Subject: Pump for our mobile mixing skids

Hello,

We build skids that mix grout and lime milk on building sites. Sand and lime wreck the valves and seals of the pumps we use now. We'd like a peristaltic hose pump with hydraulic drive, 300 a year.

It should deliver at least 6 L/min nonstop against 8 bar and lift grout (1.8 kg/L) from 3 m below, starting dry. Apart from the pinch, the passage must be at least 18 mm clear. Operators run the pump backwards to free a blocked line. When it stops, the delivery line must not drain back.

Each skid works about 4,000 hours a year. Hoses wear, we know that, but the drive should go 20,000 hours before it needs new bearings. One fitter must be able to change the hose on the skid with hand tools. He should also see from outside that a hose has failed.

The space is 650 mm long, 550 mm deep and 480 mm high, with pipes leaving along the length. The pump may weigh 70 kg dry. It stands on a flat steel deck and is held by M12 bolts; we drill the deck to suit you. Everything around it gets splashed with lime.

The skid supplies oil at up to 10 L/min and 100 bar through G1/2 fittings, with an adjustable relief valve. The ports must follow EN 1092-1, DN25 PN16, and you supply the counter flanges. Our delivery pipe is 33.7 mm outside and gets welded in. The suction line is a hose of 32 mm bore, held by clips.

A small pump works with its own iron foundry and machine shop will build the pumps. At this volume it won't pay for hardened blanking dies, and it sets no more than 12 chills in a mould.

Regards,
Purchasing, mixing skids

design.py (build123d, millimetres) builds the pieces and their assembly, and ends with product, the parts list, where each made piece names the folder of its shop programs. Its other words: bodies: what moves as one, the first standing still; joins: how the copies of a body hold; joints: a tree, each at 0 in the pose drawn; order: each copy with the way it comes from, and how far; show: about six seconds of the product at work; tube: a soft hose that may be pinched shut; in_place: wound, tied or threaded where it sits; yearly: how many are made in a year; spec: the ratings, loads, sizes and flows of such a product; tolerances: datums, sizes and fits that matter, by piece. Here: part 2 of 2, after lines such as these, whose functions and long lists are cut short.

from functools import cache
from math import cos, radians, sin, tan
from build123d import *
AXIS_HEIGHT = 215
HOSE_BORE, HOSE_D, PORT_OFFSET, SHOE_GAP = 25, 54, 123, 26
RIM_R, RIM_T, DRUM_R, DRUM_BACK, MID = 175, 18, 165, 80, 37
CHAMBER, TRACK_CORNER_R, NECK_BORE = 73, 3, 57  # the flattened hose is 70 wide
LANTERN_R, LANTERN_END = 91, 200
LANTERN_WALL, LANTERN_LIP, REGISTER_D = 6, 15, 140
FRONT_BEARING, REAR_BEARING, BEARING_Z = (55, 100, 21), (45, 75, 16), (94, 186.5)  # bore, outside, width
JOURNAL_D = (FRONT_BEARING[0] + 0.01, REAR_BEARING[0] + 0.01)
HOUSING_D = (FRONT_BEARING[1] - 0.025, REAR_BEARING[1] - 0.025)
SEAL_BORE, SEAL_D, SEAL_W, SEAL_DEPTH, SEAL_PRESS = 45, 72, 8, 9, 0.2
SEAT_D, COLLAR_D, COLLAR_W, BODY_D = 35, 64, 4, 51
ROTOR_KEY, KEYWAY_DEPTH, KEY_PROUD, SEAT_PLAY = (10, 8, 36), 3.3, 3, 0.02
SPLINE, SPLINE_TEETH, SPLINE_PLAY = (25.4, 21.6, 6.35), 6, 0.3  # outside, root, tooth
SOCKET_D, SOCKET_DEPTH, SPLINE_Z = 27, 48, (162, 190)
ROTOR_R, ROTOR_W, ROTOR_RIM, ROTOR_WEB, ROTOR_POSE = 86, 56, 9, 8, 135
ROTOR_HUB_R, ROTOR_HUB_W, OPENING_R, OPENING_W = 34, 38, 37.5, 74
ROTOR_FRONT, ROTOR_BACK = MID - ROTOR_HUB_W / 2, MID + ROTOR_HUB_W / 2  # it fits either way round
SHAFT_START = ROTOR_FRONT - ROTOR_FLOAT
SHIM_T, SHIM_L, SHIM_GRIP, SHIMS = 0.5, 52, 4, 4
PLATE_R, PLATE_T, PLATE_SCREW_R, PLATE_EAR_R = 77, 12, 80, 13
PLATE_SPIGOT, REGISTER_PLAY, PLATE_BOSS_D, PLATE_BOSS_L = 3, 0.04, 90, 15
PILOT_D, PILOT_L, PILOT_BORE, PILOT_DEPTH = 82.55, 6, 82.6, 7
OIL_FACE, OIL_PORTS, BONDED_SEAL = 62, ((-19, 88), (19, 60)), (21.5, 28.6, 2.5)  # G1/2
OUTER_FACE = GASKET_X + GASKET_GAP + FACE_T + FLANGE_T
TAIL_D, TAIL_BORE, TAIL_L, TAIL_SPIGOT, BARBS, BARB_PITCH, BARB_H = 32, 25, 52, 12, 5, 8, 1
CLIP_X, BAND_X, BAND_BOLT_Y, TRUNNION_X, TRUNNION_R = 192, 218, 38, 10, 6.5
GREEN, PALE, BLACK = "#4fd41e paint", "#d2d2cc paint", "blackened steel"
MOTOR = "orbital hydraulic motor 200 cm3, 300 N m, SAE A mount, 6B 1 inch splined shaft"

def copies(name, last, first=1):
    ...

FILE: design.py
def thread(d, pitch, length):
    return [{"male": True, "d": d, "pitch": pitch, "from": [0, 0, 0], "to": [0, 0, -length]}]


def put(way, travel, *lots):
    """One step for each copy or list of copies; all come in the same way."""
    return [{"put": [lot] if isinstance(lot, str) else lot, "from": way, "travel": travel} for lot in lots]

def m8_sets(way, first, last, screws=None):
    return put(way, 30, copies("Washer M8", last, first), copies("Lock washer M8", last, first), screws or copies("Screw M8", last, first))


def shoe_steps(n):
    out = OUT.rotate(Axis.Y, 180 * (n - 1) - ROTOR_POSE)
    steps = put(out, 30, *copies("Shim", SHIMS * n, SHIMS * (n - 1) + 1), f"Shoe-{n}")
    for k in (2 * n - 1, 2 * n):
        steps += [{"group": f"shoe bolt {k}", "steps": [{"put": [f"Shoe bolt-{k}"]}, *put(out, 35, f"Shoe washer-{k}")]},
                  {"put": [f"@shoe bolt {k}"], "path": [out * -28.5, FRONT * 50]}]
    return steps


def port_group(n, mating_flange):
    bolts, washers, nuts = (copies(name, 4 * n, 4 * n - 3) for name in ("Flange bolt", "Lock washer M12", "Flange nut"))
    return {"group": f"port {n}", "steps": [
        {"put": [f"Port bracket-{n}"]}, *put(OUT, 100, f"Port flange-{n}", f"Insert-{n}", f"Flange gasket-{n}", mating_flange),
        *put(-OUT, 70, bolts), *put(OUT, 30, washers, nuts)]}


FRONT, REAR, OUT, UP = Vector(0, -1, 0), Vector(0, 1, 0), Vector(1, 0, 0), Vector(0, 0, 1)
product = {
    "name": "Peristaltic hose pump",
    "yearly": 300,
    "pieces": {
        "Casing": {"folder": "casing", "material": "cast iron", "finish": GREEN},
        "Foot right": {"folder": "foot_right", "material": "mild steel S235", "finish": PALE},
        "Foot left": {"folder": "foot_left", "material": "mild steel S235", "finish": PALE},
        "Cover": {"folder": "cover", "material": "mild steel S235", "finish": PALE},
        "Window post": {"folder": "window_post", "material": "mild steel S235", "finish": PALE},
        "Window": {"folder": "window", "material": "acrylic", "finish": "clear"},
        "Window gasket": {"folder": "window_gasket", "material": "foam", "finish": "black rubber"},  # closed-cell nitrile sponge
        "Shaft": {"folder": "shaft", "material": "alloy steel 42CrMo4", "finish": "steel"},  # quenched and tempered bar, phosphated
        "Rotor": {"folder": "rotor", "material": "ductile iron", "finish": GREEN},
        "Shoe": {"folder": "shoe", "material": "aluminium 6061-T6", "finish": "aluminium"},  # hard anodised
        "Shim": {"folder": "shim", "material": "stainless steel 304", "finish": "stainless steel"},
        "Motor plate": {"folder": "motor_plate", "material": "mild steel S235", "finish": "black paint"},
        "Port bracket": {"folder": "port_bracket", "material": "mild steel S235", "finish": PALE},
        "Port bush": {"folder": "port_bush", "material": "rubber NBR", "finish": "black rubber"},
        "Port flange": {"folder": "port_flange", "material": "stainless steel 304", "finish": "stainless steel"},
        "Insert": {"folder": "insert", "material": "stainless steel 304", "finish": "stainless steel"},
        "Flange gasket": {"folder": "flange_gasket", "material": "rubber NBR", "finish": "black rubber"},
        "Mating flange": {"folder": "mating_flange", "material": "stainless steel 304", "finish": "stainless steel"},
        "Hose tail": {"folder": "hose_tail", "material": "stainless steel 304", "finish": "stainless steel"},
        "Hose": {"bought": "peristaltic pump hose 25 x 54 x 1005, cord-reinforced, 16 bar", "material": "rubber NR", "finish": "black rubber", "tube": HOSE_D},
        "Motor": {"bought": MOTOR, "material": "cast iron", "finish": "#222226 paint", "grams": 9500,
                  "threads": [{"male": False, "d": 21, "pitch": 1.814, "from": [OIL_FACE, *p], "to": [OIL_FACE - 16, *p]} for p in OIL_PORTS]},
        "Motor shaft": {"bought": MOTOR, "material": "steel", "finish": "steel"},
        "Oil port washer": {"bought": "bonded seal G1/2", "material": "steel", "finish": "zinc steel"},
        "Oil port plug": {"bought": "screw plug DIN 908 G1/2", "material": "steel", "finish": BLACK, "threads": thread(21, 1.814, 14)},
        "Front bearing inner ring": {"bought": "ball bearing 6211-2RS C4", "material": "steel", "grams": 320},
        "Front bearing outer ring": {"bought": "ball bearing 6211-2RS C4", "material": "steel", "grams": 300},
        "Bearing inner ring": {"bought": "ball bearing 6009-2RS C4", "material": "steel", "grams": 130},
        "Bearing outer ring": {"bought": "ball bearing 6009-2RS C4", "material": "steel", "grams": 120},
        "Lip seal": {"bought": "shaft seal DIN 3760 45 x 72 x 8", "material": "rubber NBR", "finish": "black rubber"},  # on a steel case, with a garter spring
        "Rotor key": {"bought": "parallel key DIN 6885 AB 10 x 8 x 36", "material": "steel"},
        "Cover O-ring": {"bought": "ORING 307x3", "material": "rubber NBR"},
        "Plug": {"bought": "screw plug DIN 908 M20x1.5", "material": "stainless steel", "finish": "stainless steel", "threads": thread(20, 1.5, 14)},
        "Plug washer": {"bought": "sealing washer DIN 7603 20 x 24", "material": "copper"},
        "Breather": {"bought": "open breather plug M20x1.5, 9 bore", "material": "brass", "finish": "brass", "threads": thread(20, 1.5, 12)},
        "Worm clip": {"bought": "worm-drive hose clip 60-80", "material": "stainless steel", "finish": "stainless steel"},
        "Band clamp": {"bought": "bolt clamp DIN 3017-3 59-63", "material": "stainless steel", "finish": "stainless steel",
                       "threads": [{"male": False, "d": 8, "pitch": 1.25, "from": [TRUNNION_X - TRUNNION_R, BAND_BOLT_Y, 0],
                                    "to": [TRUNNION_X + TRUNNION_R, BAND_BOLT_Y, 0]}]},
        "Band bolt": {"bought": "ISO4017 M8x60", "material": "stainless steel", "finish": "stainless steel"},
        "Hose clamp": {"bought": "heavy hinged hose clamp 50-56", "material": "stainless steel", "finish": "stainless steel"},
        "Clamp bolt": {"bought": "ISO4017 M10x55", "material": "stainless steel", "finish": "stainless steel"},
        "Clamp nut": {"bought": "ISO4032 M10", "material": "stainless steel", "finish": "stainless steel"},
        "Screw M8": {"bought": "ISO4762 M8x20", "finish": "stainless steel"},
        "Window screw": {"bought": "ISO4762 M8x12", "finish": "stainless steel"},
        "Washer M8": {"bought": "ISO7089 M8", "finish": "stainless steel"},
        "Lock washer M8": {"bought": "lock washer DIN 7980 M8", "material": "stainless steel", "finish": "stainless steel"},
        "Foot screw": {"bought": "ISO4762 M10x25", "finish": "stainless steel"},
        **{name: {"bought": f"wedge lock washer DIN 25201 M{d}", "material": "stainless steel", "finish": "stainless steel"}
           for name, d in (("Foot washer", 10), ("Shoe washer", 10), ("Plate washer", 10), ("End lock washer", 12), ("Motor washer", 12))},
        "Shoe bolt": {"bought": "ISO4017 M10x30", "finish": "stainless steel"},
        "End washer": {"bought": "washer ISO 7094 M12", "material": "steel", "finish": BLACK},
        "End bolt": {"bought": "ISO4017 M12x25", "finish": BLACK},  # tightened to 80 N m; the key takes the rotor's torque
        "Plate bolt": {"bought": "ISO4017 M10x30", "finish": BLACK},
        "Motor screw": {"bought": "ISO4017 M12x30", "finish": BLACK},
        "Flange bolt": {"bought": "ISO4017 M12x60", "finish": BLACK},
        "Lock washer M12": {"bought": "lock washer DIN 127 M12", "material": "steel", "finish": BLACK},
        "Flange nut": {"bought": "ISO4032 M12", "finish": BLACK},
    },
    "bodies": {
        "frame": ["Casing-1"],
        "rotor": ["Motor shaft-1", "Shaft-1", "Rotor key-1", "Rotor-1", "End washer-1", "End lock washer-1", "End bolt-1",
                  "Front bearing inner ring-1", "Bearing inner ring-1",
                  *copies("Shim", 2 * SHIMS), *copies("Shoe", 2), *copies("Shoe washer", 4), *copies("Shoe bolt", 4)],
    },
    "joins": [
        ["Lip seal-1", "Casing-1", "press"],
        ["Hose tail-1", "Mating flange-2", "weld"],  # TIG, inside the bore; both are passivated afterwards
        *[[post, "Cover-1", "weld"] for post in copies("Window post", 6)],  # TIG, tight all round the head
        ["Front bearing inner ring-1", "Shaft-1", "press"],
        ["Bearing inner ring-1", "Shaft-1", "press"],  # cold, with a stepped sleeve that bears on this ring and on the plate, until the plate seats
        ["Front bearing outer ring-1", "Casing-1", "press"],  # with a tube that bears on the outer ring
        ["Bearing outer ring-1", "Motor plate-1", "press"],  # on the bench, by this ring, up to the plate's shoulder
        *[[f"{clamp}-{n}", f"Port bush-{n}", "clamp"] for clamp in ("Worm clip", "Band clamp") for n in (1, 2)],
        *[[f"Hose clamp-{n}", "Hose-1", "clamp"] for n in (1, 2)],
    ],
    "joints": [{"name": "rotor", "type": "hinge", "on": "frame", "moves": "rotor", "at": [0, BEARING_Z[0], AXIS_HEIGHT], "axis": REAR}],
    "order": [
        {"put": ["Casing-1"]},
        *put(REAR, 300, "Foot right-1", "Foot left-1"),
        *put(REAR, 40, copies("Foot washer", 6), copies("Foot screw", 6)),
        {"group": "shaft", "steps": [{"put": ["Shaft-1"]}, *put(FRONT, 120, ["Front bearing inner ring-1", "Front bearing outer ring-1"])]},
        *put(REAR, 200, "@shaft"),
        {"group": "plate", "steps": [{"put": ["Motor plate-1"]}, *put(FRONT, 30, ["Bearing inner ring-1", "Bearing outer ring-1"])]},
        *put(REAR, 60, "@plate", copies("Plate washer", 4), copies("Plate bolt", 4)),
        *put(FRONT, 100, "Lip seal-1"),
        *put(OUT.rotate(Axis.Y, -ROTOR_POSE), 20, "Rotor key-1"),
        {"group": "rotor", "steps": [{"put": ["Rotor-1"]}, *shoe_steps(1), *shoe_steps(2)]},
        *put(FRONT, 100, "@rotor", "End washer-1", "End lock washer-1", "End bolt-1"),
        *put(REAR, 60, ["Motor-1", "Motor shaft-1"]),
        *[{"put": copies(name, 2), "path": [REAR * 35, OUT * -250]} for name in ("Motor washer", "Motor screw")],
        {"group": "cover", "steps": [{"put": ["Cover-1"]}, *put(REAR, 30, copies("Window post", 6))]},
        *put(FRONT, 30, "Cover O-ring-1", "@cover"), *m8_sets(FRONT, 1, 11),  # grease keeps the ring in its groove meanwhile
        *put(FRONT, 30, "Window gasket-1", "Window-1"), *m8_sets(FRONT, 20, 25, copies("Window screw", 6)),
        {"put": ["Hose-1"], "in_place": "threaded"},  # the turning rotor draws it in at one neck and out at the other
        *put(OUT, 140, *[copies(name, 2) for name in ("Port bush", "Worm clip", "Band clamp", "Hose clamp")]),
        {"group": "tail flange", "steps": [{"put": ["Mating flange-2"]}, *put(OUT, 30, "Hose tail-1")]},
        port_group(1, "Mating flange-1"), port_group(2, "@tail flange"),
        *put(OUT, 160, "@port 1", "@port 2"), *m8_sets(FRONT, 12, 15), *m8_sets(REAR, 16, 19),
        *put(REAR, 60, copies("Clamp bolt", 2)),
        *put(FRONT, 70, copies("Clamp nut", 2), copies("Band bolt", 2), copies("Plug washer", 2), copies("Plug", 2)),
        *put(UP, 30, "Breather-1"),  # its hole first takes the glycerine, up to the window's marks, which isn't drawn
        *put(OUT, 20, copies("Oil port washer", 2), copies("Oil port plug", 2)),  # for shipping; in use the two oil lines take their place
    ],
    "show": [{"move": {"rotor": 900}, "seconds": 6, "steady": True}],  # 25 rpm, from the lower port to the upper

    "tolerances": {
        "Shaft": {"general": "ISO 2768-mK", "datums": [[0, SEAT_D / 2 + 3, ROTOR_BACK], [0, JOURNAL_D[0] / 2, BEARING_Z[0]]],
                  "features": [*[{"at": [0, d / 2, z + 8], "size": "js6", "ra": 0.4} for d, z in zip(JOURNAL_D, BEARING_Z)],
                               {"at": [0, SEAL_BORE / 2, CHAMBER], "size": "h9", "ra": 0.4},
                               {"at": [0, (SEAT_D - SEAT_PLAY) / 2, MID], "size": "js6"},
                               {"at": [0, SEAT_D / 3, SHAFT_START], "place": 0.1},
                               {"at": [0, (SPLINE[1] + SPLINE_PLAY / 2) / 2, sum(SPLINE_Z) / 2], "size": "H9", "position": 0.04}]},
        "Rotor": {"datums": [[0, SEAT_D / 2 + 3, ROTOR_HUB_W / 2], [0, SEAT_D / 2, 0]],
                  "features": [{"at": [0, SEAT_D / 2, 0], "size": "H7"}, {"at": [0, SEAT_D / 2 + 3, -ROTOR_HUB_W / 2], "place": 0.1}]},
        "Casing": {"datums": [[LANTERN_R - LANTERN_WALL, 0, LANTERN_END], [HOUSING_D[0] / 2, 0, BEARING_Z[0] + 8]],
                   "features": [{"at": [HOUSING_D[0] / 2, 0, BEARING_Z[0] + 8], "size": "JS7", "ra": 0.8},
                                {"at": [SEAL_D / 2, 0, CHAMBER + SEAL_W / 2], "size": "H8", "position": 0.1, "ra": 1.6},
                                {"at": [0, REGISTER_D / 2, LANTERN_END - PLATE_SPIGOT], "size": "H7", "position": 0.04}]},
        "Motor plate": {"datums": [[REGISTER_D / 2 + 3, 0, 0], [HOUSING_D[1] / 2, 0, -PLATE_SPIGOT]],
                        "features": [{"at": [HOUSING_D[1] / 2, 0, -PLATE_SPIGOT], "size": "JS7", "ra": 0.8},
                                     {"at": [(REGISTER_D - REGISTER_PLAY) / 2, 0, -1], "size": "js7", "position": 0.03},
                                     {"at": [PILOT_BORE / 2, 0, PLATE_T - 3], "size": "JS7", "position": 0.04}]},
    },
    "spec": {
        "rpm": 25,
        "work": [{"drive": "rotor", "by": "motor", "out": "rotor", "travel": 360, "newtons": 185000, "rated": 300000}],
        "loads": [{"joint": "rotor", "newton_metres": 185}, {"in": "Insert-1", "bar": 10}, {"in": "Hose tail-1", "bar": 10}],
        "flows": [{"of": "water", "bar": 10, "bore": 19, "in": [OUTER_FACE + TAIL_L - 3, MID, AXIS_HEIGHT - PORT_OFFSET],
                   "out": [OUTER_FACE - 3, MID, AXIS_HEIGHT + PORT_OFFSET]}],
        "mates": [["Port flange-1", "PCD 85"], ["Port flange-2", "PCD 85"]],
    },
}
